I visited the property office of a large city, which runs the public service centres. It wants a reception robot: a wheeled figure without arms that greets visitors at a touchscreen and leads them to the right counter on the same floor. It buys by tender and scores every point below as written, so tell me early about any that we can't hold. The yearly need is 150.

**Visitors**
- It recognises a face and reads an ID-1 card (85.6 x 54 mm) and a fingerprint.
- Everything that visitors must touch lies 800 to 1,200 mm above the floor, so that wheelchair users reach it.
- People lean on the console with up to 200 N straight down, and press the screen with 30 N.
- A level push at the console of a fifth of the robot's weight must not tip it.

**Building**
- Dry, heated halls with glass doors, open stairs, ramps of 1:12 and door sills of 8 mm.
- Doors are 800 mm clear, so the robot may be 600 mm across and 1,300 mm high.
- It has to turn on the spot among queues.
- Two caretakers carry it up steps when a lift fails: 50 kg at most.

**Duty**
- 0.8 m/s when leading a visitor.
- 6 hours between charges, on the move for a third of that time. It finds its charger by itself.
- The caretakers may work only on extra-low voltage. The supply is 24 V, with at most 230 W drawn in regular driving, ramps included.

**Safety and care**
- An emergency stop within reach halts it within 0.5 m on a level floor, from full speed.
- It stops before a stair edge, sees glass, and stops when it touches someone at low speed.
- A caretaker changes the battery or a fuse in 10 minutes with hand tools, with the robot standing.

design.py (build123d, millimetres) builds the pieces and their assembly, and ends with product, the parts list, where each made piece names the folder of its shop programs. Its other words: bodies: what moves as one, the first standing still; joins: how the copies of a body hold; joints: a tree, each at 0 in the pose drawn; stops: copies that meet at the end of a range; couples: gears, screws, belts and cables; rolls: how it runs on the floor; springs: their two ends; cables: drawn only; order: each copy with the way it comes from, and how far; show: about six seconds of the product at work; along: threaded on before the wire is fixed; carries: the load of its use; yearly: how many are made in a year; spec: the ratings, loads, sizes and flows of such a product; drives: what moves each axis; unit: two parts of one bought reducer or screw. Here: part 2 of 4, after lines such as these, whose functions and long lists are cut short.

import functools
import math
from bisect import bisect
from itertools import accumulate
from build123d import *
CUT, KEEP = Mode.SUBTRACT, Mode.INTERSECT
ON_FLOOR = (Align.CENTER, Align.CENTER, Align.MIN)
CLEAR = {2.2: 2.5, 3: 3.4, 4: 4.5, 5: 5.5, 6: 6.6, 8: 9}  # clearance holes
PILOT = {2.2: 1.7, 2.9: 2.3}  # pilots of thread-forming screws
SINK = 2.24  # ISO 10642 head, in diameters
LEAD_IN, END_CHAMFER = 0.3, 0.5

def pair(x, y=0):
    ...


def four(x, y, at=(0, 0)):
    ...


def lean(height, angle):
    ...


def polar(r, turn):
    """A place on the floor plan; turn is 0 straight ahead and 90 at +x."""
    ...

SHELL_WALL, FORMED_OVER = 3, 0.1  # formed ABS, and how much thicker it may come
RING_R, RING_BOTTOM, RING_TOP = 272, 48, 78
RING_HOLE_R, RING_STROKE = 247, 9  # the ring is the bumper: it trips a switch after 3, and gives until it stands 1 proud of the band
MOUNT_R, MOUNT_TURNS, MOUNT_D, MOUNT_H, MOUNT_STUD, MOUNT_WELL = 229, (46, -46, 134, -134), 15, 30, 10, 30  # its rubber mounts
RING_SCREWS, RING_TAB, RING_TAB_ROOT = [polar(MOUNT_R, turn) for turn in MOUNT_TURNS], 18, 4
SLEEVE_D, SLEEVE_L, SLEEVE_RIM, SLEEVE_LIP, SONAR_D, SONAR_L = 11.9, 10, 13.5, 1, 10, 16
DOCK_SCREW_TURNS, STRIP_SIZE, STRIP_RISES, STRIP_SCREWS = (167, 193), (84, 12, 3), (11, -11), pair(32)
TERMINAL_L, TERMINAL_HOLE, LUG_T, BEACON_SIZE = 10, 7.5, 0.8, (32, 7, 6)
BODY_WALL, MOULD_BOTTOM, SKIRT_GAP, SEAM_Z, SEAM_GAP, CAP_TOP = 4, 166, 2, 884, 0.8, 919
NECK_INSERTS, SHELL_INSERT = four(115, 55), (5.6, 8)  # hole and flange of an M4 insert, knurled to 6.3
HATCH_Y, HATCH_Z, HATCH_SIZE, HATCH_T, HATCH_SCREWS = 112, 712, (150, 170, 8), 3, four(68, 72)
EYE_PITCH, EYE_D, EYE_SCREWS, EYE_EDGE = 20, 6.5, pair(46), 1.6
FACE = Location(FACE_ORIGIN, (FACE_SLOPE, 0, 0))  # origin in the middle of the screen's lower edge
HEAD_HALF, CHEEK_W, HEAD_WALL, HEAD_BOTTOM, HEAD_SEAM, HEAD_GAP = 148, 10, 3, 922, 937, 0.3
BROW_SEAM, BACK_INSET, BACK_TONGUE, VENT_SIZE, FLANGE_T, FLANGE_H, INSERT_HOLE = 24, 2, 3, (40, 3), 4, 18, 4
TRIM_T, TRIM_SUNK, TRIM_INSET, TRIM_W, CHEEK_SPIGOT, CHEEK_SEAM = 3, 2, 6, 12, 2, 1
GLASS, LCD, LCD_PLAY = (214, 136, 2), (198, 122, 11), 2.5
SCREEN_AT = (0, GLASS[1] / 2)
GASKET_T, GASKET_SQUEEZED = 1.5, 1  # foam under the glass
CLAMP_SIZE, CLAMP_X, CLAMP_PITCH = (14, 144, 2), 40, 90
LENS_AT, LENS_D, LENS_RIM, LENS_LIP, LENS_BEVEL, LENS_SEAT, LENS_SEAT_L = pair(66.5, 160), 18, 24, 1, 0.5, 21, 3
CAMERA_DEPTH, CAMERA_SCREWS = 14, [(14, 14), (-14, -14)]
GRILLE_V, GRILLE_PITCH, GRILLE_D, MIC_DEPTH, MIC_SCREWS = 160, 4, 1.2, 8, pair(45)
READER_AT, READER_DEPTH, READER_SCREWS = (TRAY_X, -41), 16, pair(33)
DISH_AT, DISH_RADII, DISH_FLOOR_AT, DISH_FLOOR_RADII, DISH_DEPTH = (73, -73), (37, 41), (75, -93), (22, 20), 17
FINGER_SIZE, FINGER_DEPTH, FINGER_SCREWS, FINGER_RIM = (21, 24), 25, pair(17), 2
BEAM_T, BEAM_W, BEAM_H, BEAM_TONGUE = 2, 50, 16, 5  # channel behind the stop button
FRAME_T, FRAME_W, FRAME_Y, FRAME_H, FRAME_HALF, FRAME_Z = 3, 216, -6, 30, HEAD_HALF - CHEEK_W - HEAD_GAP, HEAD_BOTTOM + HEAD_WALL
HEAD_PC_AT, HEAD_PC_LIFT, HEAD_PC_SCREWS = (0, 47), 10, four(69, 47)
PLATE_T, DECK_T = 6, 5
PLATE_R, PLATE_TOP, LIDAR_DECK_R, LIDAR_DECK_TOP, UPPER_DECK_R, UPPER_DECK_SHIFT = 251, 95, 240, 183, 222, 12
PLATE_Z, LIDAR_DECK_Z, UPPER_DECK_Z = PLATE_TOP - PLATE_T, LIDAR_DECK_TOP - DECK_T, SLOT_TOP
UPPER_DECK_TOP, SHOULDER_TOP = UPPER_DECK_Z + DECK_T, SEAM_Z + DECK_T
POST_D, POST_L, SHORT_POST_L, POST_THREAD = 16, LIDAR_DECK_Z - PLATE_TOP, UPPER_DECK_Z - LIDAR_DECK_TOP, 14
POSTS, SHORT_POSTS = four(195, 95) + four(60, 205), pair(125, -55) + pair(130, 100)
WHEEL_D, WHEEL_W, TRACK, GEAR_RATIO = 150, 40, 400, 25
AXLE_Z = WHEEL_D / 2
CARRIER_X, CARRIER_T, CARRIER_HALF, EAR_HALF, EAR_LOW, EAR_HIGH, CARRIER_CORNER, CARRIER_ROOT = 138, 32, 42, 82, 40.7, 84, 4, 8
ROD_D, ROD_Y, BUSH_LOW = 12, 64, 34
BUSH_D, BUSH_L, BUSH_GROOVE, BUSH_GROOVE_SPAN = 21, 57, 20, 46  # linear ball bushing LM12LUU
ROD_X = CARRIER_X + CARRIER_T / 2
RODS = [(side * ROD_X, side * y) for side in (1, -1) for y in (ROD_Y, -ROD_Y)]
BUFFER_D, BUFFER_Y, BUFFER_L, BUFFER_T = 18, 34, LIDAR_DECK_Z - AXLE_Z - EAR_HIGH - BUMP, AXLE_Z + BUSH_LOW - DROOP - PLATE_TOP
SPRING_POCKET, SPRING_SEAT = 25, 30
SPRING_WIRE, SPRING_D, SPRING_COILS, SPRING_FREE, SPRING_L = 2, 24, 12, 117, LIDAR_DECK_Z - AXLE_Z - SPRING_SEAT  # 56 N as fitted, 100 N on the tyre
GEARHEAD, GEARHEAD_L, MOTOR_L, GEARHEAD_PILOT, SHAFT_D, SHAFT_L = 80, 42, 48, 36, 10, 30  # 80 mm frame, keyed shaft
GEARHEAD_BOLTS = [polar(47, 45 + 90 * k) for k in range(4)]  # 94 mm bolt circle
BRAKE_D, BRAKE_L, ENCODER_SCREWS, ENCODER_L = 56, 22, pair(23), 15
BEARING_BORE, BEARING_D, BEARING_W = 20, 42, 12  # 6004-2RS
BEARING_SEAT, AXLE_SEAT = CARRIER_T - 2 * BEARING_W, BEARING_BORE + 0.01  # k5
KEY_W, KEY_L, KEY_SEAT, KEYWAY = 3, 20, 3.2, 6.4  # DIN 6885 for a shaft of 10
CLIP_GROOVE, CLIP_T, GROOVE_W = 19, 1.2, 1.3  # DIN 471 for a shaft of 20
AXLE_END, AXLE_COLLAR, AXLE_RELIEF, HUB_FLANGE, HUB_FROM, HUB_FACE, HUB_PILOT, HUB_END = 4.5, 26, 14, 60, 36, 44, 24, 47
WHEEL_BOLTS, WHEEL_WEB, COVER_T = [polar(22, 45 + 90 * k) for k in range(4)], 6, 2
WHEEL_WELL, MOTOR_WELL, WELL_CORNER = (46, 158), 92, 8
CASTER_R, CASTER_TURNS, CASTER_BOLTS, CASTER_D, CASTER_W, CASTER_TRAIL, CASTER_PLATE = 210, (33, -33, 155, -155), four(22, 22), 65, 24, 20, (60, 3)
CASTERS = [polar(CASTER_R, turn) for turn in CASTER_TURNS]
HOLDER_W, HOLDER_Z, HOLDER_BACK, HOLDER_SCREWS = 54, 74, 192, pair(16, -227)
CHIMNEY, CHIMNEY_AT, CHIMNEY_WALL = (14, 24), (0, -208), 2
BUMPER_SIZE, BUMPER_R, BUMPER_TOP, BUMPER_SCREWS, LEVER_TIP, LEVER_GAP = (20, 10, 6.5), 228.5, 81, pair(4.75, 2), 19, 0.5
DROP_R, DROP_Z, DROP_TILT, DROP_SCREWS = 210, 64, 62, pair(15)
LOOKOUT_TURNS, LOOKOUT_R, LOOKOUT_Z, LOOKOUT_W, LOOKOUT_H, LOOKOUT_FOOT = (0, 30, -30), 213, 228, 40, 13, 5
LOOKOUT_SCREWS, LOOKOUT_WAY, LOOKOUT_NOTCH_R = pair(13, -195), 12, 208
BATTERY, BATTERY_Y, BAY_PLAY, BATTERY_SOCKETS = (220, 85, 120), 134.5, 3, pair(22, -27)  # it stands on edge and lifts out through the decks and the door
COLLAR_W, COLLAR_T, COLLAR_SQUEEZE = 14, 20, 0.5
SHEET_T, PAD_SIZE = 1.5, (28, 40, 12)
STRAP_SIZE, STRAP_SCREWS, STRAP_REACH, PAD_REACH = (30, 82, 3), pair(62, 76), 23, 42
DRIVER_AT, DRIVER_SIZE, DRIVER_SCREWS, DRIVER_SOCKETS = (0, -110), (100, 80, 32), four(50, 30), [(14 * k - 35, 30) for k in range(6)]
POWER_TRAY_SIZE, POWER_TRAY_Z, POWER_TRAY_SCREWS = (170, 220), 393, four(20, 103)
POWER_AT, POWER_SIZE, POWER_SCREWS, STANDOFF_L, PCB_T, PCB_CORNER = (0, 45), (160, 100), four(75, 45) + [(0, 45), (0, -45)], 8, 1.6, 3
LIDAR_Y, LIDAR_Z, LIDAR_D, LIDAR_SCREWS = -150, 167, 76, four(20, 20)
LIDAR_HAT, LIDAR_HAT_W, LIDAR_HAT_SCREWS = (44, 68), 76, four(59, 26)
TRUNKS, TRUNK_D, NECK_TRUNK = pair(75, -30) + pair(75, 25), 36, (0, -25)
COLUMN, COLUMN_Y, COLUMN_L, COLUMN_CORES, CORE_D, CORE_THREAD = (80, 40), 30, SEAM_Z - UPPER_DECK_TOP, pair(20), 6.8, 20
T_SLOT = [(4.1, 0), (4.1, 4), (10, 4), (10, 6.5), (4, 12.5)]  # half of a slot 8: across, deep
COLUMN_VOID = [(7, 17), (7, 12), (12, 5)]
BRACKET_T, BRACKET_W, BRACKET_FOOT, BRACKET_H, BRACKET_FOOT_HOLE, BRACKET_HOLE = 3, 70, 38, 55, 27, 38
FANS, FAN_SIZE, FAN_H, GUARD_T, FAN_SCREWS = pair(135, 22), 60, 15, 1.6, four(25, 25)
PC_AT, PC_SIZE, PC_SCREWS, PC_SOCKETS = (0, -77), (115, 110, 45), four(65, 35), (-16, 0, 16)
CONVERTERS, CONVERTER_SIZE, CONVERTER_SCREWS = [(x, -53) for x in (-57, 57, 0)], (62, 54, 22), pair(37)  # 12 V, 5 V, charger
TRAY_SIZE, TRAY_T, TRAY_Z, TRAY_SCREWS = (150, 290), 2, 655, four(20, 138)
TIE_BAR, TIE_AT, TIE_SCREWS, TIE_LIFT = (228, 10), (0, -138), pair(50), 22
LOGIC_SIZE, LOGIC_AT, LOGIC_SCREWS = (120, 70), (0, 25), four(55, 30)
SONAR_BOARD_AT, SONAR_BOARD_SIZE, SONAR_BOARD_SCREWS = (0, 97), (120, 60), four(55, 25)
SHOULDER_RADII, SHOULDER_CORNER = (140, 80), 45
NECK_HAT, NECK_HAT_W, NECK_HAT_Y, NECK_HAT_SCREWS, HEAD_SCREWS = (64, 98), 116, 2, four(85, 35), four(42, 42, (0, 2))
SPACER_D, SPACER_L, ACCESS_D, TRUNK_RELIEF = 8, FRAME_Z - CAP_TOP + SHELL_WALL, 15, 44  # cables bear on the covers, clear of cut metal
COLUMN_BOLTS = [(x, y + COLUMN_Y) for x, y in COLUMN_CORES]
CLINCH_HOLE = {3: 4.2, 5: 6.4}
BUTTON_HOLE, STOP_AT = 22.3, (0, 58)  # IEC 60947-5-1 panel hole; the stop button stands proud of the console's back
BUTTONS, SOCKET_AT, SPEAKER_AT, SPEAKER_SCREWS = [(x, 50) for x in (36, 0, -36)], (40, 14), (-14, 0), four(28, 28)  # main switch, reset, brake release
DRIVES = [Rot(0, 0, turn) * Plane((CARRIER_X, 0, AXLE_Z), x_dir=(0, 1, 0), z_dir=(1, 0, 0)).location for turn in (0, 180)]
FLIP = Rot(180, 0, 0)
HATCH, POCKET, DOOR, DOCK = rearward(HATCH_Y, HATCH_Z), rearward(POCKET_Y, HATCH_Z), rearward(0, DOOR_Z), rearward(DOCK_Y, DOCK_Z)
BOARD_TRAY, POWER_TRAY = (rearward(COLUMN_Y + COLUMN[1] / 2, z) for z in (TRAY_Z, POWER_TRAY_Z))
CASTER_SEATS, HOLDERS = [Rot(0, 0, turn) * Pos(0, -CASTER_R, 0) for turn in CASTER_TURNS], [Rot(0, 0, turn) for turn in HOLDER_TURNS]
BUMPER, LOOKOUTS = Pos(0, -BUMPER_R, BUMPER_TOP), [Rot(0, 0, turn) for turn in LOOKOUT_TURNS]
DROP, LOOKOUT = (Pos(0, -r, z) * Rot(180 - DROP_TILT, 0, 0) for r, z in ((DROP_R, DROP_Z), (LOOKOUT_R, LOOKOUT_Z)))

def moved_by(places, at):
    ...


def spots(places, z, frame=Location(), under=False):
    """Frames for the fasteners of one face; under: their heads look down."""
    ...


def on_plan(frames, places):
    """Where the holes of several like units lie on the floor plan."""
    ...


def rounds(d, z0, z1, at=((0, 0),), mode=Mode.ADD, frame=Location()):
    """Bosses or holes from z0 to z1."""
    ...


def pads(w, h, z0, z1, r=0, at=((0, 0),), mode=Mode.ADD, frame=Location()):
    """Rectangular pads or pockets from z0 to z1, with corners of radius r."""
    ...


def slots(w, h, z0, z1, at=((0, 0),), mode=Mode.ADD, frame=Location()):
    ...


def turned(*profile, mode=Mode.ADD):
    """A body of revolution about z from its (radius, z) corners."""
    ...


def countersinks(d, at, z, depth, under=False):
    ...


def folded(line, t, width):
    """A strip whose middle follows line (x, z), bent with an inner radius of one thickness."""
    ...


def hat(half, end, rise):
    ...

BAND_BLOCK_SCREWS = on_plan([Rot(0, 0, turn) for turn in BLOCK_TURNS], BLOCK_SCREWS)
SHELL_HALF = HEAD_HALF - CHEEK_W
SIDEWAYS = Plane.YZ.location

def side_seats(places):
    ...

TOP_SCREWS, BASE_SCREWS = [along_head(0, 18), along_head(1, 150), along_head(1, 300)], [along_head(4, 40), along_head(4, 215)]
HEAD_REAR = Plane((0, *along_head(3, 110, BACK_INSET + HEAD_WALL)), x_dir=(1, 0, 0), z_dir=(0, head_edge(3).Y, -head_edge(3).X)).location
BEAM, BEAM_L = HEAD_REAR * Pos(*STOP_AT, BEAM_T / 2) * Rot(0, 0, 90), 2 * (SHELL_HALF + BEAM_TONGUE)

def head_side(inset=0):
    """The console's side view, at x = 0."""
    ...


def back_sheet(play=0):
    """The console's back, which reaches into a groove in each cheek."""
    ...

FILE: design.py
def beam_socket():
    """The room for the beam in the cheeks; the boss that it leaves inside the channel bears the blow."""
    under = BEAM_T / 2 + HEAD_GAP
    with BuildPart() as socket:
        pads(BEAM_W + 2 * HEAD_GAP, BEAM_L + 2 * HEAD_GAP, -under, BEAM_H + BEAM_T)
        with BuildSketch(Plane.XZ), Locations((0, under + BEAM_H)):
            RectangleRounded(BEAM_W - 2 * (BEAM_T + HEAD_GAP), 2 * BEAM_H, BEAM_T)
        extrude(amount=BEAM_L, both=True, mode=CUT)
    return BEAM * socket.part


@functools.cache
def make_left_cheek():
    with BuildPart() as cheek:
        extrude(Pos(SHELL_HALF, 0, 0) * head_side(), CHEEK_W, dir=(1, 0, 0))
        fillet(cheek.edges().group_by(Axis.X)[-1].sort_by(Axis.Z)[1:], 4)
        chamfer(cheek.edges().group_by(Axis.X)[0].sort_by(Axis.Z)[1:], CHEEK_SEAM)
        extrude(Pos(SHELL_HALF, 0, 0) * head_side(FLANGE_H + HEAD_GAP), CHEEK_SPIGOT, dir=(-1, 0, 0))
        extrude(Pos(HEAD_HALF - HEAD_WALL, 0, 0) * head_side(FLANGE_H + HEAD_WALL), 2 * CHEEK_W, dir=(-1, 0, 0), mode=CUT)
        with BuildSketch(Plane.YZ.offset(HEAD_HALF)):  # bed for the trim
            add(SIDEWAYS.inverse() * head_side(TRIM_INSET - HEAD_GAP))
            add(SIDEWAYS.inverse() * head_side(TRIM_INSET + TRIM_W + HEAD_GAP), mode=CUT)
        extrude(amount=TRIM_SUNK, dir=(-1, 0, 0), mode=CUT)
        add(back_sheet(HEAD_GAP), mode=CUT)
        add(beam_socket(), mode=CUT)
        rounds(CLEAR[3], SHELL_HALF - CHEEK_SPIGOT, HEAD_HALF, TOP_SCREWS + BASE_SCREWS, CUT, SIDEWAYS)
    return cheek.part


def make_right_cheek():
    with BuildPart() as cheek:
        add(mirror(make_left_cheek(), Plane.YZ, mode=Mode.PRIVATE))
    return cheek.part


def trim_screws(side):
    return [(side * y, z - HEAD_SEAM) for y, z in TOP_SCREWS + BASE_SCREWS]


def trim_frame(side):
    """The bright frame on a cheek, lying flat with its face up."""
    flat = SIDEWAYS.inverse() * Pos(0, 0, -HEAD_SEAM)
    with BuildPart() as trim:
        with BuildSketch():
            add(flat * head_side(TRIM_INSET))
            add(flat * head_side(TRIM_INSET + TRIM_W), mode=CUT)
            if side < 0:
                mirror(about=Plane.YZ, mode=Mode.REPLACE)
        extrude(amount=TRIM_T, dir=(0, 0, 1))
        countersinks(3, trim_screws(side), TRIM_T, 2 * TRIM_T)
    return trim.part


def make_left_trim():
    return trim_frame(1)


def make_right_trim():
    return trim_frame(-1)


def make_lens_ring():
    with BuildPart() as ring:
        rounds(LENS_RIM, 0, LENS_LIP)
        chamfer(ring.edges().group_by(Axis.Z)[-1], LENS_BEVEL)
        rounds(LENS_SEAT, -LENS_SEAT_L, 0)
        chamfer(ring.edges().group_by(Axis.Z)[0], LEAD_IN)
        rounds(LENS_D, -LENS_SEAT_L, LENS_LIP, mode=CUT)
    return ring.part


def make_screen_gasket():
    with BuildPart() as gasket:
        pads(GLASS[0] - 1, GLASS[1] - 1, 0, GASKET_T, 1)
        pads(LCD[0] + 3, LCD[1] + 3, 0, GASKET_T, 2, mode=CUT)
    return gasket.part


def make_screen_clamp():
    with BuildPart() as clamp:
        pads(*CLAMP_SIZE[:2], 0, CLAMP_SIZE[2], 3)
        rounds(CLEAR[3], 0, CLAMP_SIZE[2], [(0, CLAMP_PITCH / 2), (0, -CLAMP_PITCH / 2)], CUT)
    return clamp.part


def make_service_panel():
    speaker = [polar(r, 360 * k / n) for r, n in ((0, 1), (8, 6), (16, 12), (24, 18)) for k in range(n)]
    with BuildPart() as panel:
        pads(*HATCH_SIZE[:2], 0, HATCH_T, HATCH_SIZE[2])
        rounds(CLEAR[4], 0, HATCH_T, HATCH_SCREWS, CUT)
        rounds(BUTTON_HOLE, 0, HATCH_T, BUTTONS, CUT)
        rounds(8.2, 0, HATCH_T, [SOCKET_AT], CUT)
        slots(104, 4, 0, HATCH_T, [(0, -8 * k - 44) for k in range(3)], CUT)  # air outlet
        rounds(4, 0, HATCH_T, moved_by(speaker, SPEAKER_AT), CUT)
        rounds(CLEAR[3], 0, HATCH_T, moved_by(SPEAKER_SCREWS, SPEAKER_AT), CUT)
    return panel.part


# ================================================================ chassis, all
# Tapped holes of each plate, by thread
PLATE_TAPS = {5: on_plan(CASTER_SEATS, CASTER_BOLTS), 4: on_plan(HOLDERS, HOLDER_SCREWS)}
SPRING_PLACES = pair(ROD_X)
BUFFERS = [(x, y) for x, _ in SPRING_PLACES for y in (BUFFER_Y, -BUFFER_Y, 0)]  # the middle ones centre the springs
LIDAR_DECK_TAPS = {6: BUFFERS, 4: BAND_BLOCK_SCREWS + moved_by(LIDAR_HAT_SCREWS, (0, LIDAR_Y))}
BAY = (BATTERY[0] + 2 * BAY_PLAY, BATTERY[1] + 2 * BAY_PLAY)
BRACKET_BOLTS = four(COLUMN_CORES[0][0], COLUMN[1] / 2 + BRACKET_FOOT_HOLE, (0, COLUMN_Y))
UPPER_DECK_TAPS = {5: BRACKET_BOLTS + STRAP_SCREWS,
                   4: moved_by(DRIVER_SCREWS, DRIVER_AT) + [p for at in FANS for p in moved_by(FAN_SCREWS, at)] + on_plan(LOOKOUTS, LOOKOUT_SCREWS)}
SHOULDER_TAPS = {5: moved_by(NECK_HAT_SCREWS, (0, NECK_HAT_Y))}


def tapped(taps, t=DECK_T):
    for d, at in taps.items():
        rounds(d, 0, t, at, CUT)


def make_base_plate():
    with BuildPart() as plate:
        with BuildSketch() as outline:
            with Locations(*pair(TRACK / 2)):
                Rectangle(*WHEEL_WELL)
            Rectangle(TRACK, MOTOR_WELL)
            fillet(outline.vertices(), WELL_CORNER)
        rounds(2 * PLATE_R, 0, PLATE_T)
        extrude(outline.sketch, PLATE_T, dir=(0, 0, 1), mode=CUT)
        for holder in HOLDERS:
            pads(CHIMNEY[0] + 0.6, CHIMNEY[1] + 0.6, 0, PLATE_T, 4, [CHIMNEY_AT], CUT, holder)
        rounds(MOUNT_WELL, 0, PLATE_T, RING_SCREWS, CUT)  # the ring's mounts swing in these
        countersinks(5, POSTS, 0, 2 * PLATE_T, under=True)
        rounds(CLEAR[5], 0, PLATE_T, RODS, CUT)  # the rods find their places in the bushes before they are tightened
        tapped(PLATE_TAPS, PLATE_T)
    return plate.part


def sensor_seat(r, z, heights):
    """y, z of points on the sloping face that a drop sensor at r, z is screwed to."""
    return [(lean(z - height, 90 - DROP_TILT) - r, height) for height in heights]


def rim_holder(drop_sensor):
    """Built straight ahead of the axis. Its front stops the bumper ring, and its chimney leads the wires through the base plate."""
    front = math.sqrt((RING_HOLE_R - RING_STROKE) ** 2 - (HOLDER_W / 2) ** 2)
    heel = DROP_Z - 7 if drop_sensor else HOLDER_Z
    slope = sensor_seat(DROP_R, DROP_Z, (HOLDER_Z, heel)) if drop_sensor else []
    bore, reach = (CHIMNEY[0] - 2 * CHIMNEY_WALL, CHIMNEY[1] - 2 * CHIMNEY_WALL), BUMPER_R + CHIMNEY_AT[1]
    with BuildPart() as holder:
        with BuildSketch(Plane.YZ):
            Polygon((-HOLDER_BACK, PLATE_Z), (-front, PLATE_Z), (-front, HOLDER_Z), *slope, (-HOLDER_BACK, heel), align=None)
        extrude(amount=HOLDER_W / 2, both=True)
        pads(*CHIMNEY, PLATE_Z, PLATE_TOP + 2, 4, [CHIMNEY_AT])
        pads(*bore, heel, PLATE_TOP + 2, 2, [CHIMNEY_AT], CUT)
        pads(bore[0], reach, heel, BUMPER_TOP, at=[(0, reach / 2 - BUMPER_R)], mode=CUT)
        pads(BUMPER_SIZE[0] + 0.6, BUMPER_SIZE[1] + 2, HOLDER_Z - BUMPER_TOP, 0, at=[(0, -0.5)], mode=CUT, frame=BUMPER)
        pads(2 * LEVER_TIP + 4, BUMPER_SIZE[1], HOLDER_Z - BUMPER_TOP, 0, at=[(0, -BUMPER_SIZE[1])], mode=CUT, frame=BUMPER)  # room for the lever at full stroke
        rounds(PILOT[2.2], 0, PLATE_Z - BUMPER_TOP, BUMPER_SCREWS, CUT, BUMPER)
        rounds(CLEAR[4], HOLDER_Z, PLATE_Z, HOLDER_SCREWS, CUT)
        if drop_sensor:
            rounds(PILOT[2.2], -7, 0, DROP_SCREWS, CUT, DROP)
    return holder.part


def make_switch_holder():
    return rim_holder(drop_sensor=False)


def make_sensor_holder():
    return rim_holder(drop_sensor=True)


def make_sensor_bracket():
    """Built straight ahead of the axis. It aims a drop sensor under the skirt's edge and over the band's, above the lidar's plane; the lead lies in its open channel."""
    foot, top, screw_y = UPPER_DECK_TOP + LOOKOUT_FOOT, UPPER_DECK_TOP + LOOKOUT_H, LOOKOUT_SCREWS[0][1]
    with BuildPart() as bracket:
        with BuildSketch(Plane.YZ):
            Polygon(*sensor_seat(LOOKOUT_R, LOOKOUT_Z, (top, UPPER_DECK_TOP)), (screw_y + 7, UPPER_DECK_TOP), (screw_y + 7, foot), (screw_y - 7, foot), (screw_y - 7, top), align=None)
        extrude(amount=LOOKOUT_W / 2, both=True)
        pads(LOOKOUT_WAY, 2 * RING_R, UPPER_DECK_TOP + LOOKOUT_FOOT / 2, top, mode=CUT)
        rounds(PILOT[2.2], -7, 0, DROP_SCREWS, CUT, LOOKOUT)
        rounds(CLEAR[4], UPPER_DECK_TOP, foot, LOOKOUT_SCREWS, CUT)
    return bracket.part


def make_lidar_deck():
    with BuildPart() as deck:
        rounds(2 * LIDAR_DECK_R, 0, DECK_T)
        rounds(LIDAR_D + 4, 0, DECK_T, [(0, LIDAR_Y)], CUT)
        rounds(TRUNK_D, 0, DECK_T, TRUNKS, CUT)
        pads(*BAY, 0, DECK_T, 5, [(0, BATTERY_Y)], CUT)
        rounds(CLEAR[5], 0, DECK_T, SHORT_POSTS + RODS, CUT)
        countersinks(5, POSTS, DECK_T, 2 * DECK_T)
        countersinks(4, RING_SCREWS, DECK_T, 2 * DECK_T)
        tapped(LIDAR_DECK_TAPS)
    return deck.part


def make_upper_deck():
    with BuildPart() as deck:
        rounds(2 * UPPER_DECK_R, 0, DECK_T)
        rounds(2 * UPPER_DECK_R, 0, DECK_T, [(0, -UPPER_DECK_SHIFT)], KEEP)  # it follows the skirt and roofs the lidar slot, and the band lifts off over it
        pads(BAY[0], 2 * BAY[1], 0, DECK_T, 5, [(0, BATTERY_Y + BAY[1] / 2)], CUT)
        rounds(TRUNK_D, 0, DECK_T, TRUNKS, CUT)
        for frame in LOOKOUTS:  # notches for the drop sensors
            pads(LOOKOUT_W + 2, 40, 0, DECK_T, 3, [(0, -LOOKOUT_NOTCH_R - 20)], CUT, frame)
        for length, y in ((54, 0), (50, 11), (50, -11), (32, 22), (32, -22)):  # air inlets
            slots(length, 7, 0, DECK_T, moved_by(FANS, (0, y)), CUT)
        rounds(CLEAR[5], 0, DECK_T, SHORT_POSTS, CUT)
        rounds(CLEAR[8], 0, DECK_T, COLUMN_BOLTS, CUT)
        tapped(UPPER_DECK_TAPS)
    return deck.part


def make_shoulder_plate():
    with BuildPart() as plate:
        pads(2 * SHOULDER_RADII[0], 2 * SHOULDER_RADII[1], 0, DECK_T, SHOULDER_CORNER)
        rounds(TRUNK_D, 0, DECK_T, [NECK_TRUNK], CUT)
        rounds(CLEAR[8], 0, DECK_T, COLUMN_BOLTS, CUT)
        rounds(CLEAR[4], 0, DECK_T, NECK_INSERTS, CUT)
        tapped(SHOULDER_TAPS)
    return plate.part


TAP_DRILL = {3: 2.5, 4: 3.3, 5: 4.2, 6: 5, 8: 6.8}
DRILL_PAST = 4

def tapped_bar(d, length):
    """A round bar with an M5 thread in each end."""
    core, deep = TAP_DRILL[5] / 2, POST_THREAD + DRILL_PAST
    hole = [(0, 0), (2.5, 0), (2.5, POST_THREAD), (core, POST_THREAD), (core, deep), (0, deep + 0.6 * core)]
    with BuildPart() as bar:
        rounds(d, 0, length)
        chamfer(bar.edges().filter_by(GeomType.CIRCLE), END_CHAMFER)
        turned(*hole, mode=CUT)
        turned(*[(r, length - z) for r, z in hole], mode=CUT)
    return bar.part


def make_post():
    return tapped_bar(POST_D, POST_L)


def make_short_post():
    return tapped_bar(POST_D, SHORT_POST_L)


def make_guide_rod():
    return tapped_bar(ROD_D, POST_L)


CARRIER_LINE = [(CARRIER_HALF, -CARRIER_HALF), (CARRIER_HALF, EAR_LOW), (EAR_HALF, EAR_LOW), (EAR_HALF, EAR_HIGH)]
CARRIER_TOP = Plane((0, EAR_HIGH, CARRIER_T / 2), x_dir=(1, 0, 0), z_dir=(0, 1, 0)).location
CARRIER_BORES = [(BUSH_D, pair(ROD_Y), EAR_HIGH - EAR_LOW + 1), (SPRING_POCKET, [(0, 0)], EAR_HIGH - SPRING_SEAT)]  # seats H7 for the bushings; the spring's pocket


def make_wheel_carrier():
    with BuildPart() as carrier:
        with BuildSketch() as outline:
            Polygon(*CARRIER_LINE, *[(-x, y) for x, y in reversed(CARRIER_LINE)], align=None)
            roots = [v for v in outline.vertices() if abs(v.X) == CARRIER_HALF and v.Y == EAR_LOW]
            fillet([v for v in outline.vertices() if v not in roots], CARRIER_CORNER)
            fillet([outline.vertices().sort_by_distance(tuple(v))[0] for v in roots], CARRIER_ROOT)
        extrude(amount=CARRIER_T)
        turned((0, 0), (GEARHEAD_PILOT / 2, 0), (GEARHEAD_PILOT / 2, BEARING_SEAT), (BEARING_D / 2, BEARING_SEAT),
               (BEARING_D / 2, CARRIER_T - 0.4), (BEARING_D / 2 + 0.4, CARRIER_T), (0, CARRIER_T), mode=CUT)  # seat H7 for two 6004
        rounds(CLEAR[5], 0, CARRIER_T, GEARHEAD_BOLTS, CUT)
        for d, at, deep in CARRIER_BORES:
            rounds(d, -deep, 0, at, CUT, CARRIER_TOP)
            with Locations(*spots(at, -LEAD_IN, CARRIER_TOP)):
                Cone(d / 2, d / 2 + LEAD_IN, LEAD_IN, align=ON_FLOOR, mode=CUT)
    return carrier.part


def make_bearing_cover():
    with BuildPart() as cover:
        pads(GEARHEAD, GEARHEAD, 0, COVER_T, 6)
        rounds(GEARHEAD_PILOT, 0, COVER_T, mode=CUT)
        rounds(CLEAR[5], 0, COVER_T, GEARHEAD_BOLTS, CUT)
    return cover.part


def make_axle():
    r, c = AXLE_SEAT / 2, END_CHAMFER
    with BuildPart() as axle:
        turned((SHAFT_D / 2, AXLE_END), (r - c, AXLE_END), (r, AXLE_END + c), (r, BEARING_SEAT - GROOVE_W), (CLIP_GROOVE / 2, BEARING_SEAT - GROOVE_W),
               (CLIP_GROOVE / 2, BEARING_SEAT), (r, BEARING_SEAT), (r, CARRIER_T), (AXLE_COLLAR / 2, CARRIER_T), (AXLE_COLLAR / 2, HUB_FROM),
               (HUB_FLANGE / 2 - c, HUB_FROM), (HUB_FLANGE / 2, HUB_FROM + c), (HUB_FLANGE / 2, HUB_FACE - c), (HUB_FLANGE / 2 - c, HUB_FACE),
               (HUB_PILOT / 2, HUB_FACE), (HUB_PILOT / 2, HUB_END - c), (HUB_PILOT / 2 - c, HUB_END), (AXLE_RELIEF / 2, HUB_END),
               (AXLE_RELIEF / 2, CARRIER_T), (SHAFT_D / 2, CARRIER_T))
        pads(KEYWAY, KEY_W, AXLE_END, CARRIER_T, at=[(KEYWAY / 2, 0)], mode=CUT)
        rounds(6, HUB_FROM, HUB_FACE, WHEEL_BOLTS, CUT)
    return axle.part


def make_spring():
    with BuildPart() as spring:
        rounds(SPRING_D, 0, SPRING_L)
        rounds(SPRING_D - 2 * SPRING_WIRE, 0, SPRING_L, mode=CUT)
    return spring.part


# Middle lines of the folded pieces
LIDAR_HAT_DROP = LIDAR_DECK_Z - LIDAR_Z
LIDAR_HAT_LINE = hat(*LIDAR_HAT, -LIDAR_HAT_DROP)
NECK_HAT_RISE = CAP_TOP - SHELL_WALL - SHOULDER_TOP - BRACKET_T
NECK_HAT_LINE = hat(*NECK_HAT, NECK_HAT_RISE)
FRAME_LINE = [(x * (FRAME_HALF - FRAME_T / 2), z) for x, z in ((-1, FRAME_H - FRAME_T / 2), (-1, 0), (1, 0), (1, FRAME_H - FRAME_T / 2))]
BRACKET_LINE = [(BRACKET_T / 2, BRACKET_H), (BRACKET_T / 2, 0), (BRACKET_FOOT, 0)]


def make_battery_strap():
    """It holds the pack down, and swings aside when its thumb screw is slackened."""
    with BuildPart() as strap:
        pads(*STRAP_SIZE[:2], 0, STRAP_SIZE[2], 5, [(0, STRAP_REACH)])
        rounds(CLEAR[5], 0, STRAP_SIZE[2], mode=CUT)
    return strap.part


def make_battery_pad():
    with BuildPart() as pad:
        pads(*PAD_SIZE[:2], 0, PAD_SIZE[2], 3)
    return pad.part


def make_battery_collar():
    """Foam round the pack, which takes a pack 2 larger and keeps it off the decks' edges."""
    with BuildPart() as collar:
        pads(BATTERY[0] + 2 * COLLAR_W, BATTERY[1] + 2 * COLLAR_W, 0, COLLAR_T, 8)
        pads(BATTERY[0] - 2 * COLLAR_SQUEEZE, BATTERY[1] - 2 * COLLAR_SQUEEZE, 0, COLLAR_T, 2, mode=CUT)
    return collar.part


def make_lidar_bracket():
    with BuildPart() as bracket:
        folded(LIDAR_HAT_LINE, SHEET_T, LIDAR_HAT_W)
        rounds(CLEAR[4], -SHEET_T, SHEET_T, LIDAR_HAT_SCREWS, CUT)
        rounds(CLEAR[3], -LIDAR_HAT_DROP - SHEET_T, 0, LIDAR_SCREWS, CUT)
    return bracket.part


def make_head_bracket():
    with BuildPart() as bracket:
        folded(NECK_HAT_LINE, BRACKET_T, NECK_HAT_W)
        rounds(CLEAR[5], -BRACKET_T, BRACKET_T, NECK_HAT_SCREWS, CUT)
        for d, at in ((CLINCH_HOLE[5], HEAD_SCREWS), (TRUNK_RELIEF, [NECK_TRUNK]), (ACCESS_D, COLUMN_BOLTS)):
            rounds(d, 0, NECK_HAT_RISE + BRACKET_T, moved_by(at, (0, -NECK_HAT_Y)), CUT)
    return bracket.part


FRAME = Pos(0, FRAME_Y, FRAME_Z + FRAME_T / 2)
FRAME_STANDOFFS = moved_by(HEAD_PC_SCREWS, HEAD_PC_AT)


def make_console_frame():
    """It leads a visitor's weight from the cheeks into the column."""
    with BuildPart() as frame:
        folded(FRAME_LINE, FRAME_T, FRAME_W)
        for d, at in ((CLEAR[5], HEAD_SCREWS), (TRUNK_RELIEF, [NECK_TRUNK]), (ACCESS_D, COLUMN_BOLTS), (CLINCH_HOLE[3], FRAME_STANDOFFS)):
            rounds(d, -FRAME_T, FRAME_T, moved_by(at, (0, -FRAME_Y)), CUT)
        with Locations(*[FRAME.inverse() * seat for seat in side_seats(BASE_SCREWS)]):
            Cylinder(CLINCH_HOLE[3] / 2, 3 * FRAME_T, mode=CUT)
    return frame.part


def make_column_bracket():
    with BuildPart() as bracket:
        folded(BRACKET_LINE, BRACKET_T, BRACKET_W)
        rounds(CLEAR[5], -BRACKET_T, BRACKET_T, [(BRACKET_FOOT_HOLE, x) for x, _ in COLUMN_CORES], CUT)
        rounds(CLEAR[5], -1, BRACKET_T + 1, moved_by(COLUMN_CORES, (0, BRACKET_HOLE)), CUT, SIDEWAYS)
    return bracket.part


def column_outline():
    """An 80 x 40 profile with six slots of size 8, anticlockwise."""
    w, h = COLUMN[0] / 2, COLUMN[1] / 2
    slot = [(-a, d) for a, d in T_SLOT] + T_SLOT[::-1]
    half = [(-w + 1, -h), *[(x + a, d - h) for x, _ in sorted(COLUMN_CORES) for a, d in slot], (w - 1, -h), (w, 1 - h), *[(w - d, a) for a, d in slot], (w, h - 1)]
    return half + [(-x, -y) for x, y in half]


def column_void():
    half = [(x, -y) for x, y in COLUMN_VOID] + COLUMN_VOID[::-1]
    return half + [(-x, -y) for x, y in half]


def make_column():
    with BuildPart() as column:
        with BuildSketch():
            Polygon(*column_outline(), align=None)
            Polygon(*column_void(), align=None, mode=CUT)
        extrude(amount=COLUMN_L)
        rounds(CORE_D, 0, COLUMN_L, COLUMN_CORES, CUT)
        rounds(8, 0, CORE_THREAD, COLUMN_CORES, CUT)
        rounds(8, COLUMN_L - CORE_THREAD, COLUMN_L, COLUMN_CORES, CUT)
    return column.part


TRAY_STANDOFFS = moved_by(LOGIC_SCREWS, LOGIC_AT) + moved_by(SONAR_BOARD_SCREWS, SONAR_BOARD_AT) + moved_by(PC_SCREWS, PC_AT)
TIE_STANDOFFS, PANEL_SPACERS = moved_by(TIE_SCREWS, TIE_AT), moved_by(HATCH_SCREWS, (0, HATCH_Z - TRAY_Z))
CONVERTER_SEATS = [Pos(*at) * Rot(0, 0, 90) for at in CONVERTERS]
POWER_STANDOFFS = moved_by(POWER_SCREWS, POWER_AT) + on_plan(CONVERTER_SEATS, CONVERTER_SCREWS)


def column_tray(size, *holes):
    with BuildPart() as tray:
        pads(*size, 0, TRAY_T, 6)
        for d, at in holes:
            rounds(d, 0, TRAY_T, at, CUT)
    return tray.part


def make_board_tray():
    return column_tray(TRAY_SIZE, (CLEAR[5], TRAY_SCREWS), (CLINCH_HOLE[3], TRAY_STANDOFFS + TIE_STANDOFFS), (CLEAR[4], PANEL_SPACERS))


def make_power_tray():
    """It holds the power board with its fuses, the converters and the charger behind the door."""
    return column_tray(POWER_TRAY_SIZE, (CLEAR[5], POWER_TRAY_SCREWS), (CLINCH_HOLE[3], POWER_STANDOFFS))


def make_tie_bar():
    """The leads are tied to it, so that their weight stays off the plugs."""
    with BuildPart() as bar:
        pads(*TIE_BAR, 0, TRAY_T, 3)
        rounds(CLEAR[3], 0, TRAY_T, TIE_SCREWS, CUT)
    return bar.part


def bare_board(size, screws):
    with BuildPart() as board:
        pads(*size, 0, PCB_T, PCB_CORNER)
        rounds(3.2, 0, PCB_T, screws, CUT)
    return board.part


def make_power_board():
    return bare_board(POWER_SIZE, POWER_SCREWS)


def make_chassis_board():
    return bare_board(LOGIC_SIZE, LOGIC_SCREWS)


# ================================================================ bought parts
def key_socket(across, top, deep):
    with BuildSketch(Plane.XY.offset(top)) as hexagon:
        RegularPolygon(across / 2, 6, major_radius=False)
    extrude(hexagon.sketch, -deep, mode=CUT)


def make_cap_screw(d, length):
    head, key = {3: (5.5, 2.5), 4: (7, 3), 5: (8.5, 4), 6: (10, 5), 8: (13, 6)}[d]
    with BuildPart() as screw:
        turned((0, -length), (d / 2 - 0.4, -length), (d / 2, 0.4 - length), (d / 2, 0), (head / 2, 0), (head / 2, 0.9 * d), (head / 2 - 0.1 * d, d), (0, d))
        key_socket(key, d, 0.55 * d)
    return screw.part


def make_button_screw(d, length):
    head, key = {3: (5.7, 2), 4: (7.6, 2.5), 5: (9.5, 3)}[d]
    with BuildPart() as screw:
        turned((0, -length), (d / 2 - 0.4, -length), (d / 2, 0.4 - length), (d / 2, 0), (head / 2, 0), (head / 2, 0.08 * d), (0.45 * head, 0.22 * d), (0.42 * d, 0.55 * d), (0, 0.55 * d))
        key_socket(key, 0.55 * d, 0.35 * d)
    return screw.part


def make_sunk_screw(d, length):
    with BuildPart() as screw:
        turned((0, -length), (d / 2 - 0.4, -length), (d / 2, 0.4 - length), (d / 2, (1 - SINK) * d / 2), (SINK * d / 2, 0), (0, 0))
        key_socket({3: 2, 4: 2.5, 5: 3}[d], 0, 0.4 * d)
    return screw.part


def make_tapping_screw(d, length):
    with BuildPart() as screw:
        turned((0, -length), (0.1 * d, -length), (d / 2, 0.8 * d - length), (d / 2, 0), (0.95 * d, 0), (0.95 * d, 0.48 * d), (0.62 * d, 0.83 * d), (0, 0.83 * d))
    return screw.part


def make_tube(bore, outside, z0, z1):
    with BuildPart() as tube:
        rounds(outside, z0, z1)
        rounds(bore, z0, z1, mode=CUT)
    return tube.part


def make_bearing_ring(bore, outside):
    with BuildPart() as ring:
        add(make_tube(bore, outside, 0, BEARING_W))
        chamfer([e for e in ring.edges().filter_by(GeomType.CIRCLE) if round(2 * e.radius, 2) in (BEARING_BORE, BEARING_D)], END_CHAMFER)
    return ring.part


def make_nut(d, across, high):
    with BuildPart() as nut:
        with BuildSketch():
            RegularPolygon(across / 2, 6, major_radius=False)
            Circle(d / 2, mode=CUT)
        extrude(amount=high)
    return nut.part


def make_clinch_nut(d):
    body, high = {3: (6.3, 1.5), 5: (8.7, 2)}[d]
    with BuildPart() as nut:
        rounds(body, 0, high)
        rounds(CLINCH_HOLE[d], -0.9, 0)
        rounds(d, -0.9, high, mode=CUT)
    return nut.part


def make_thumb_screw():
    with BuildPart() as screw:
        turned((0, -8), (2.1, -8), (2.5, -7.6), (2.5, 0), (5, 0), (5, 7.5), (10, 7.5), (10, 11.5), (0, 11.5))
    return screw.part


def make_flanged_insert():
    (hole, flange), under = SHELL_INSERT, -BODY_WALL - FORMED_OVER
    with BuildPart() as insert:
        turned((2, -0.1), (2, under - 1), (flange / 2, under - 1), (flange / 2, under), (hole / 2, under), (hole / 2, -0.1))
    return insert.part


def make_ring_lug():
    with BuildPart() as lug:
        rounds(6, -LUG_T, 0)
        pads(6, 4, -LUG_T, 0, at=[(4, 0)])
        pads(8, 4, -4, 0, at=[(10, 0)])  # crimp barrel
        rounds(3.2, -LUG_T, 0, mode=CUT)
    return lug.part


def make_dock_receiver():
    with BuildPart() as receiver:
        pads(*BEACON_SIZE[:2], -BEACON_SIZE[2], 0)
        rounds(5, 0, 1, pair(11))
    return receiver.part


def make_ring_mount():
    with BuildPart() as mount:
        turned((2, 0), (MOUNT_D / 2, 0), (MOUNT_D / 2, MOUNT_H), (2, MOUNT_H), (2, MOUNT_H + MOUNT_STUD), (0, MOUNT_H + MOUNT_STUD), (0, 4), (2, 4))
    return mount.part


def make_bumper_switch():
    """Its leaf lever stands 0.5 from the ring's edge, trips 2.5 further in, and springs over for the rest of the stroke."""
    w, h, t = BUMPER_SIZE
    tip = math.sqrt((RING_HOLE_R - LEVER_GAP) ** 2 - LEVER_TIP ** 2) - BUMPER_R
    with BuildPart() as switch:
        pads(w, h, -t, 0)
        with BuildSketch(Plane.XY.offset(-t / 2)):
            Polygon((-9, -h / 2), (LEVER_TIP, -tip), (LEVER_TIP, 0.4 - tip), (-8, -h / 2), align=None)
        extrude(amount=1.8, both=True)
        rounds(CLEAR[2.2], -t, 0, BUMPER_SCREWS, CUT)
    return switch.part


def make_drop_sensor():
    with BuildPart() as sensor:
        pads(38, 8, 0, PCB_T, 2)
        pads(20, 12, 0, 8, 1)
        rounds(5, 8, 9, pair(5))
        rounds(CLEAR[2.2], 0, PCB_T, DROP_SCREWS, CUT)
    return sensor.part


BUSH_CLIPS = [(BUSH_L - BUSH_GROOVE_SPAN) / 2, (BUSH_L + BUSH_GROOVE_SPAN) / 2 - GROOVE_W]


def make_ball_bushing():
    with BuildPart() as bushing:
        rounds(BUSH_D - 0.01, 0, BUSH_L)
        chamfer(bushing.edges().filter_by(GeomType.CIRCLE), END_CHAMFER)
        for z in BUSH_CLIPS:
            turned((BUSH_GROOVE / 2, z), (BUSH_D, z), (BUSH_D, z + GROOVE_W), (BUSH_GROOVE / 2, z + GROOVE_W), mode=CUT)
        rounds(ROD_D + 0.03, 0, BUSH_L, mode=CUT)
    return bushing.part


def make_slot_nut():
    """Its shoulders, at z = 0, bear under the slot's lips. Its sprung ball presses on the slot's floor, so that it stays where it is pushed."""
    floor, ball, middle = T_SLOT[1][1] - T_SLOT[-1][1], 2, [(0, 3)]
    with BuildPart() as nut:
        pads(15, 18, -2.4, 0, at=middle)
        pads(9, 18, floor + 1.5, 0, at=middle)
        pads(7.8, 18, 0, 2.5, at=middle)
        with Locations((0, 8, floor + ball - 0.03)):
            Sphere(ball)
        rounds(5, floor, 2.5, mode=CUT)
    return nut.part


def make_grommet():
    r = TRUNK_D / 2
    with BuildPart() as grommet:
        turned((r - 2.5, -1.5), (r + 3, -1.5), (r + 3, 0), (r, 0), (r, DECK_T), (r + 3, DECK_T), (r + 3, DECK_T + 1.5), (r - 2.5, DECK_T + 1.5))
    return grommet.part


def make_bump_stop():
    with BuildPart() as stop:
        turned((0, -BUFFER_L), (BUFFER_D / 2 - 1.5, -BUFFER_L), (BUFFER_D / 2, -3), (BUFFER_D / 2, 0), (3, 0), (3, DECK_T), (0, DECK_T))
    return stop.part


MOTOR_END = -GEARHEAD_L - MOTOR_L
BRAKE_END = MOTOR_END - BRAKE_L


def make_gearmotor_case():
    with BuildPart() as case:
        pads(GEARHEAD, GEARHEAD, -GEARHEAD_L - 8, 0, 6)
        rounds(GEARHEAD_PILOT - 0.04, 0, 2.5)
        rounds(GEARHEAD - 4, MOTOR_END, -GEARHEAD_L)
        fillet(case.edges().group_by(Axis.Z)[0], 4)
        pads(16, 10, MOTOR_END + 14, MOTOR_END + 30, 1, [(0, GEARHEAD / 2 - 2)])  # socket for phases and Hall sensors
        rounds(BRAKE_D, BRAKE_END, MOTOR_END)
        pads(10, 8, BRAKE_END + 6, BRAKE_END + 16, 1, [(0, BRAKE_D / 2)])  # socket for the brake's coil
        rounds(5, -14, 0, GEARHEAD_BOLTS, CUT)
        rounds(3, BRAKE_END, BRAKE_END + 7, ENCODER_SCREWS, CUT)
        rounds(37, MOTOR_END - 6.2, MOTOR_END - 1.8, mode=CUT)
        turned((0, BRAKE_END), (4.03, BRAKE_END), (4.03, MOTOR_END + 8), (19.5, MOTOR_END + 8), (19.5, -GEARHEAD_L - 8), (4.03, -GEARHEAD_L - 8),
               (4.03, -26), (25.5, -26), (25.5, -12), (7.53, -12), (7.53, 3), (0, 3), mode=CUT)
    return case.part


def make_gearmotor_rotor():
    with BuildPart() as rotor:
        rounds(8, BRAKE_END - 10, -26)
        rounds(36, MOTOR_END - 6, MOTOR_END - 2)  # brake disc
        rounds(38, MOTOR_END + 8.2, -GEARHEAD_L - 8.2)
    return rotor.part


def make_gearmotor_shaft():
    with BuildPart() as shaft:
        turned((0, -25.8), (25, -25.8), (25, -12.2), (7.5, -12.2), (7.5, 3), (SHAFT_D / 2 - 0.01, 3), (SHAFT_D / 2 - 0.01, SHAFT_L - 0.5), (SHAFT_D / 2 - 0.5, SHAFT_L), (0, SHAFT_L))
        pads(SHAFT_D, KEY_W, BEARING_SEAT, BEARING_SEAT + KEY_L, at=[(KEY_SEAT + SHAFT_D / 2, 0)], mode=CUT)
    return shaft.part


def make_circlip(groove):
    with BuildPart() as clip:
        rounds(groove + 6, 0, CLIP_T)
        rounds(groove, 0, CLIP_T, mode=CUT)
        pads(3, 10, 0, CLIP_T, at=[(0, groove / 2)], mode=CUT)
    return clip.part


def make_key():
    with BuildPart() as key:
        pads(KEY_W, KEY_W, 0, KEY_L)
    return key.part


def make_encoder():
    with BuildPart() as encoder:
        slots(54, 12, -2, 0)
        rounds(36, -ENCODER_L, 0)
        pads(14, 8, -12, -4, at=[(0, 19)])
        rounds(9, -12, 0, mode=CUT)
        rounds(CLEAR[3], -2, 0, ENCODER_SCREWS, CUT)
    return encoder.part


RIM_R, WHEEL_MIDDLE = 62, TRACK / 2 - CARRIER_X


def make_wheel_rim():
    z0, z1 = WHEEL_MIDDLE - WHEEL_W / 2, WHEEL_MIDDLE + WHEEL_W / 2
    with BuildPart() as rim:
        turned((HUB_PILOT / 2 + 0.03, HUB_FACE + END_CHAMFER), (HUB_PILOT / 2 + END_CHAMFER, HUB_FACE), (RIM_R - 8, HUB_FACE), (RIM_R - 5, z0), (RIM_R, z0), (RIM_R, z1), (RIM_R - 4, z1),
               (RIM_R - 8, HUB_FACE + WHEEL_WEB), (HUB_PILOT / 2 + 0.03, HUB_FACE + WHEEL_WEB))
        rounds(CLEAR[6], z0, z1, WHEEL_BOLTS, CUT)
        rounds(16, z0, z1, [polar(42, 60 * k) for k in range(6)], CUT)
    return rim.part


def make_tyre():
    with BuildPart() as tyre:
        rounds(WHEEL_D, WHEEL_MIDDLE - WHEEL_W / 2, WHEEL_MIDDLE + WHEEL_W / 2)
        fillet(tyre.edges().filter_by(GeomType.CIRCLE), 8)
        rounds(2 * RIM_R, 0, 2 * WHEEL_MIDDLE, mode=CUT)
    return tyre.part


CASTER_UNDER = PLATE_Z - CASTER_PLATE[1]
CASTER_AXLE = Pos(0, CASTER_TRAIL, CASTER_D / 2) * SIDEWAYS


def make_caster_plate():
    with BuildPart() as plate:
        pads(CASTER_PLATE[0], CASTER_PLATE[0], CASTER_UNDER, PLATE_Z, 6)
        race = [(0, -12.5), (9, -12.5), (9, -9.1), (5, -9.1), (5, -2.95), (19, -2.95), (22, 0), (0, 0)]  # with its kingpin
        turned(*[(r, CASTER_UNDER + z) for r, z in race])
        rounds(CLEAR[5], CASTER_UNDER, PLATE_Z, CASTER_BOLTS, CUT)
    return plate.part


def make_caster_fork():
    crown, half = CASTER_UNDER - 7, CASTER_W / 2 + 0.5
    with BuildPart() as fork:
        with BuildSketch(Plane.YZ) as leg:
            Polygon((-15, crown), (CASTER_TRAIL - 7, CASTER_D / 2 - 7), (CASTER_TRAIL + 8, CASTER_D / 2 - 7), (CASTER_TRAIL + 6, crown - 22), (15, crown), align=None)
            fillet(leg.vertices().group_by(Axis.Y)[0], 6)
        extrude(amount=half + 2.5, both=True)
        pads(2 * half, 80, 0, crown, mode=CUT)
        rounds(43, crown - 2, crown + 4)
        rounds(10.1, crown - 2, crown + 4, mode=CUT)
        rounds(6, -half - 4.5, half + 4.5, frame=CASTER_AXLE)
    return fork.part


def make_caster_wheel():
    with BuildPart() as wheel:
        rounds(CASTER_D, -CASTER_W / 2 - 0.3, CASTER_W / 2 + 0.3)
        fillet(wheel.edges().filter_by(GeomType.CIRCLE), 5)
        rounds(6.1, -CASTER_W, CASTER_W, mode=CUT)
    return wheel.part


def sockets(frames):
    """Keyed sockets on a bought unit; a lead's plug ends 1 above each frame."""
    for frame in frames:
        pads(12, 12, -6, 4, 1, frame=frame)
        pads(9, 9, 1, 4, mode=CUT, frame=frame)


def make_battery():
    w, h, high = BATTERY
    with BuildPart() as pack:
        pads(w, h, 0, high)
        fillet(pack.edges(), 2)
        pads(84, 20, high, high + 16, at=[(0, 10)])  # handle
        pads(78, 20, high, high + 14, at=[(0, 10)], mode=CUT)
        sockets(spots(BATTERY_SOCKETS, high))
    return pack.part


def finned_case(size, screws, d, fins, on_top=(), plugs=()):
    """A boxed unit with a mounting flange 2 thick, and fins and sockets on top."""
    w, h, high = size
    ears = max(x for x, _ in screws)
    with BuildPart() as case:
        pads(2 * ears + 10, h, 0, 2, 3)
        pads(min(w, 2 * ears - 12), h, 0, high, 2)
        pads(4, h, high - 6, high, at=[(8 * (k - (fins - 1) / 2), 0) for k in range(fins)], mode=CUT)
        sockets([*spots(on_top, high), *plugs])
        rounds(CLEAR[d], 0, 2, screws, CUT)
    return case.part


PC_PLUGS = [Plane((side * PC_SIZE[0] / 2, y, 25), z_dir=(side, 0, 0)).location for side in (1, -1) for y in PC_SOCKETS]


def make_fan():
    with BuildPart() as fan:
        pads(FAN_SIZE, FAN_SIZE, 0, FAN_H, 4)
        rounds(FAN_SIZE - 3, 0, FAN_H, mode=CUT)
        rounds(26, 0, FAN_H - 1)
        for turn in (0, 90):
            pads(FAN_SIZE - 1, 3, 0, 2, frame=Rot(0, 0, turn))
        for k in range(7):
            pads(16, 12, -0.5, 0.5, at=[(19, 0)], frame=Pos(0, 0, 8.5) * Rot(0, 0, 360 * k / 7) * Rot(35, 0, 0))
        rounds(CLEAR[4], 0, FAN_H, FAN_SCREWS, CUT)
    return fan.part


def make_fan_guard():
    with BuildPart() as guard:
        for d in (56, 42, 28, 14):
            add(make_tube(d - 2 * GUARD_T, d, 0, GUARD_T))
        for turn in (45, -45):
            pads(2 * math.hypot(*FAN_SCREWS[0]), GUARD_T, 0, GUARD_T, frame=Rot(0, 0, turn))
        rounds(8, 0, GUARD_T, FAN_SCREWS)
        rounds(CLEAR[4], 0, GUARD_T, FAN_SCREWS, CUT)
    return guard.part


def make_lidar_base():
    with BuildPart() as base:
        turned((0, 0), (LIDAR_D / 2, 0), (LIDAR_D / 2, 20), (8, 20), (8, 28), (11, 28), (11, 31), (0, 31))
        rounds(3, 0, 6, LIDAR_SCREWS, CUT)
    return base.part


def make_lidar_head():
    with BuildPart() as head:
        turned((8.05, 20.2), (LIDAR_D / 2 - 1, 20.2), (LIDAR_D / 2 - 2, 38), (LIDAR_D / 2 - 5, 41), (0, 41), (0, 31.2), (11.2, 31.2), (11.2, 27.8), (8.05, 27.8))
        rounds(10, 28, LIDAR_D, pair(12, 31), CUT, Plane.XZ.location)  # laser and receiver
    return head.part


def make_sonar():
    with BuildPart() as sonar:
        turned((0, -SONAR_L), (SONAR_D / 2 - 0.03, -SONAR_L), (SONAR_D / 2 - 0.03, 0.2), (SONAR_D / 2 - 1.5, 0.6), (0, 0.8))
    return sonar.part


def module(size, screws, hole, parts):
    """A bought circuit board; parts: (w, h, high, x, y) of its chips, sockets and heat sink."""
    with BuildPart() as board:
        pads(*size, 0, PCB_T, 2)
        for w, h, high, x, y in parts:
            pads(w, h, *((PCB_T, PCB_T + high) if high > 0 else (high, 0)), at=[(x, y)])
        rounds(hole, 0, PCB_T, screws, CUT)
    return board.part


SONAR_PLUGS = [(14 * k, -14) for k in range(-3, 4)]


def make_sonar_board():
    return module(SONAR_BOARD_SIZE, SONAR_BOARD_SCREWS, 3.2, [(12, 6, 7, *at) for at in SONAR_PLUGS + [(0, 22)]] + [(10, 10, 1.6, 0, 2), (9, 9, 8, 25, 2), (9, 9, 8, -25, 2)])


def make_console_computer():
    fins = [(2, 40, 14, 5 * k, 5) for k in range(-4, 5)]
    return module((146, 102), HEAD_PC_SCREWS, 3.2, [(42, 40, 4, 0, 5), (16, 20, 13, -15, -40), (10, 14, 10, 12, -43), (14, 70, 8, 58, 0), (14, 70, 8, -58, 0)] + fins)


def make_card_reader():
    return module((76, 34), READER_SCREWS, CLEAR[2.2], [(12, 6, -5, 0, 10), (7, 7, -1.5, 0, -4)])


def make_microphones():
    return module((96, 18), MIC_SCREWS, CLEAR[2.2], [(5, 4, 1.5, 20 * k - 30, 0) for k in range(4)] + [(12, 6, -5, 0, 0)])


def make_face_camera():
    with BuildPart() as camera:
        add(module((33, 33), CAMERA_SCREWS, CLEAR[2.2], [(10, 5, -4, 0, -11)]))
        with BuildSketch(Plane.XZ):
            with BuildLine():
                top = PCB_T + CAMERA_DEPTH + 0.8
                Polyline((0, top + 1.6), (0, PCB_T), (LENS_D / 2 - 0.1, PCB_T), (LENS_D / 2 - 0.1, top), (6, top))
                RadiusArc((6, top), (0, top + 1.6), -12)
            make_face()
        revolve(axis=Axis.Z)
    return camera.part


def make_finger_reader():
    with BuildPart() as reader:
        pads(*FINGER_SIZE, -12, FINGER_DEPTH - DISH_DEPTH + 1, 3)
        pads(*(side - 2 * FINGER_RIM for side in FINGER_SIZE), FINGER_DEPTH - DISH_DEPTH, FINGER_DEPTH, 1, mode=CUT)  # its window
        pads(42, 12, -PCB_T, 0, 3)
        rounds(CLEAR[2.2], -PCB_T, 0, FINGER_SCREWS, CUT)
    return reader.part


DISPLAY_SCREWS = four(CLAMP_X, CLAMP_PITCH / 2)


def make_touchscreen():
    with BuildPart() as screen:
        pads(*GLASS[:2], -GLASS[2], 0)
        pads(*LCD[:2], -LCD[2], -GLASS[2])
        pads(50, 40, -LCD[2] - 5, -LCD[2])  # touch and video board
        rounds(3, -LCD[2], -LCD[2] + 5, DISPLAY_SCREWS, CUT)
    return screen.part

def make_depth_camera():
    with BuildPart() as camera:
        pads(80, 17, -22, -2.2, 3)
        pads(100, 8, -13, -11, 2)
        rounds(EYE_D - 0.6, -3, -0.3, [(-EYE_PITCH, 0), (0, 0)])
        pads(EYE_D - 0.6, EYE_D - 0.6, -3, -0.3, 1.3, [(EYE_PITCH, 0)])
        rounds(CLEAR[3], -13, -11, EYE_SCREWS, CUT)
    return camera.part


def make_speaker():
    with BuildPart() as speaker:
        pads(66, 66, -7, 0, 5)
        turned((0, -28), (20, -28), (20, -17), (30, -7), (0, -7))
        turned((0, -6), (9, -8), (28, 0), (0, 0), mode=CUT)
        rounds(3, -7, 0, SPEAKER_SCREWS, CUT)
    return speaker.part


def make_stop_button():
    with BuildPart() as button:
        turned((0, -36), (10, -36), (10, -14), (11, -14), (11, 0), (15, 0), (15, 5), (9, 7), (9, 12), (19, 13), (20, 17), (15, 21), (0, 23))
    return button.part


def make_push_button():
    with BuildPart() as switch:
        turned((0, -30), (9, -30), (9, -14), (11, -14), (11, 0), (12.5, 0), (12.5, 1), (11.5, 2), (8.5, 2), (8.5, 1.2), (8, 1.2), (8, 2.5), (0, 2.5))
    return switch.part


def make_charge_socket():
    with BuildPart() as socket:
        turned((0, -13), (3.25, -13), (3.25, -8), (4, -8), (4, 0), (5, 0), (5, 2), (2.8, 2), (2.8, -6), (0, -6))
    return socket.part


def make_antenna():
    with BuildPart() as antenna:
        pads(50, 14, 0, 1, 1)
    return antenna.part


def make_light_strip():
    """It is stuck round the base plate's edge."""
    with BuildPart() as strip:
        rounds(2 * PLATE_R + 4, 0, PLATE_T - 1)
        rounds(2 * PLATE_R + 0.1, 0, PLATE_T - 1, mode=CUT)
        pads(12, 20, 0, PLATE_T, at=[(0, PLATE_R)], mode=CUT)
    return strip.part


# ================================================================ where each copy sits
def each(frames, *locals_):
    return [frame * local for frame in frames for local in locals_]


def up(z):
    return Pos(0, 0, z)


HERE = [Location()]
LIDAR = Pos(0, LIDAR_Y, LIDAR_Z)
COLUMN_SIDES = [Pos(0, COLUMN_Y, UPPER_DECK_TOP) * Rot(0, 0, turn) * Pos(COLUMN[1] / 2, 0, 0) for turn in (90, -90)]
BRACKET_SEATS = each(COLUMN_SIDES, *spots(moved_by(COLUMN_CORES, (0, BRACKET_T / 2 + BRACKET_HOLE)), 0, SIDEWAYS))
TRAY_SEATS = spots(POWER_TRAY_SCREWS, 0, POWER_TRAY) + spots(TRAY_SCREWS, 0, BOARD_TRAY)
CHEEK_SEATS = side_seats(TOP_SCREWS) + side_seats(BASE_SCREWS)
SCREEN = FACE * Pos(*SCREEN_AT)
STRIPS = spots([(0, rise) for rise in STRIP_RISES], 0, DOCK)
CAMERAS = spots(LENS_AT, -CAMERA_DEPTH - PCB_T, FACE)
MICROPHONES, READER = FACE * Pos(0, GRILLE_V, -MIC_DEPTH - PCB_T), FACE * Pos(*READER_AT, -READER_DEPTH - PCB_T)
FINGER = FACE * Pos(*DISH_FLOOR_AT, -FINGER_DEPTH)
LOGIC, SONAR_BOARD, PC = spots([LOGIC_AT, SONAR_BOARD_AT, PC_AT], STANDOFF_L, BOARD_TRAY)
POWER_BOARD, UNITS = POWER_TRAY * Pos(*POWER_AT, STANDOFF_L), each([POWER_TRAY * up(STANDOFF_L)], *CONVERTER_SEATS)
PACK, STRAPS, DRIVER = Pos(0, BATTERY_Y, PLATE_TOP), spots(STRAP_SCREWS, UPPER_DECK_TOP), Pos(*DRIVER_AT, UPPER_DECK_TOP)
BUSHES, STOP = spots(RODS, AXLE_Z + BUSH_LOW), HEAD_REAR * Pos(*STOP_AT, -HEAD_WALL) * FLIP
LUGS, PANEL_BUTTONS = each(STRIPS, up(-TERMINAL_L)), spots(BUTTONS, HATCH_T, HATCH)
BEARINGS = each(DRIVES, up(BEARING_SEAT), up(BEARING_SEAT + BEARING_W))
DROPS = each(LOOKOUTS, LOOKOUT) + each(HOLDERS[3:], DROP)

AT = {
    "Base plate": [up(PLATE_Z)],
    "Post": spots(POSTS, PLATE_TOP), "Guide rod": spots(RODS, PLATE_TOP), "Rebound washer": spots(RODS, PLATE_TOP),
    "Post screw": spots(POSTS, PLATE_Z, under=True) + spots(POSTS, LIDAR_DECK_TOP), "Rod screw": spots(RODS, PLATE_Z, under=True) + spots(RODS, LIDAR_DECK_TOP),
    "Caster plate": CASTER_SEATS, "Caster fork": spots(CASTERS, 0), "Caster wheel": each(spots(CASTERS, 0), CASTER_AXLE),
    "Caster screw": each(CASTER_SEATS, *spots(CASTER_BOLTS, CASTER_UNDER, under=True)),
    "Wheel carrier": DRIVES, "Axle": DRIVES, "Wheel rim": DRIVES, "Tyre": DRIVES,
    "Gearmotor": DRIVES, "Motor rotor": DRIVES, "Gearhead shaft": DRIVES,
    "Bush": BUSHES, "Bush clip": each(BUSHES, *map(up, BUSH_CLIPS)),
    "Bearing outer ring": BEARINGS, "Bearing inner ring": BEARINGS, "Bearing cover": each(DRIVES, up(CARRIER_T)),
    "Circlip": each(DRIVES, up(BEARING_SEAT - CLIP_T)), "Key": each(DRIVES, Pos(KEY_SEAT + KEY_W / 2, 0, BEARING_SEAT)),
    "Gearhead bolt": each(DRIVES, *spots(GEARHEAD_BOLTS, CARRIER_T + COVER_T)),
    "Wheel bolt": each(DRIVES, *spots(WHEEL_BOLTS, HUB_FACE + WHEEL_WEB)),
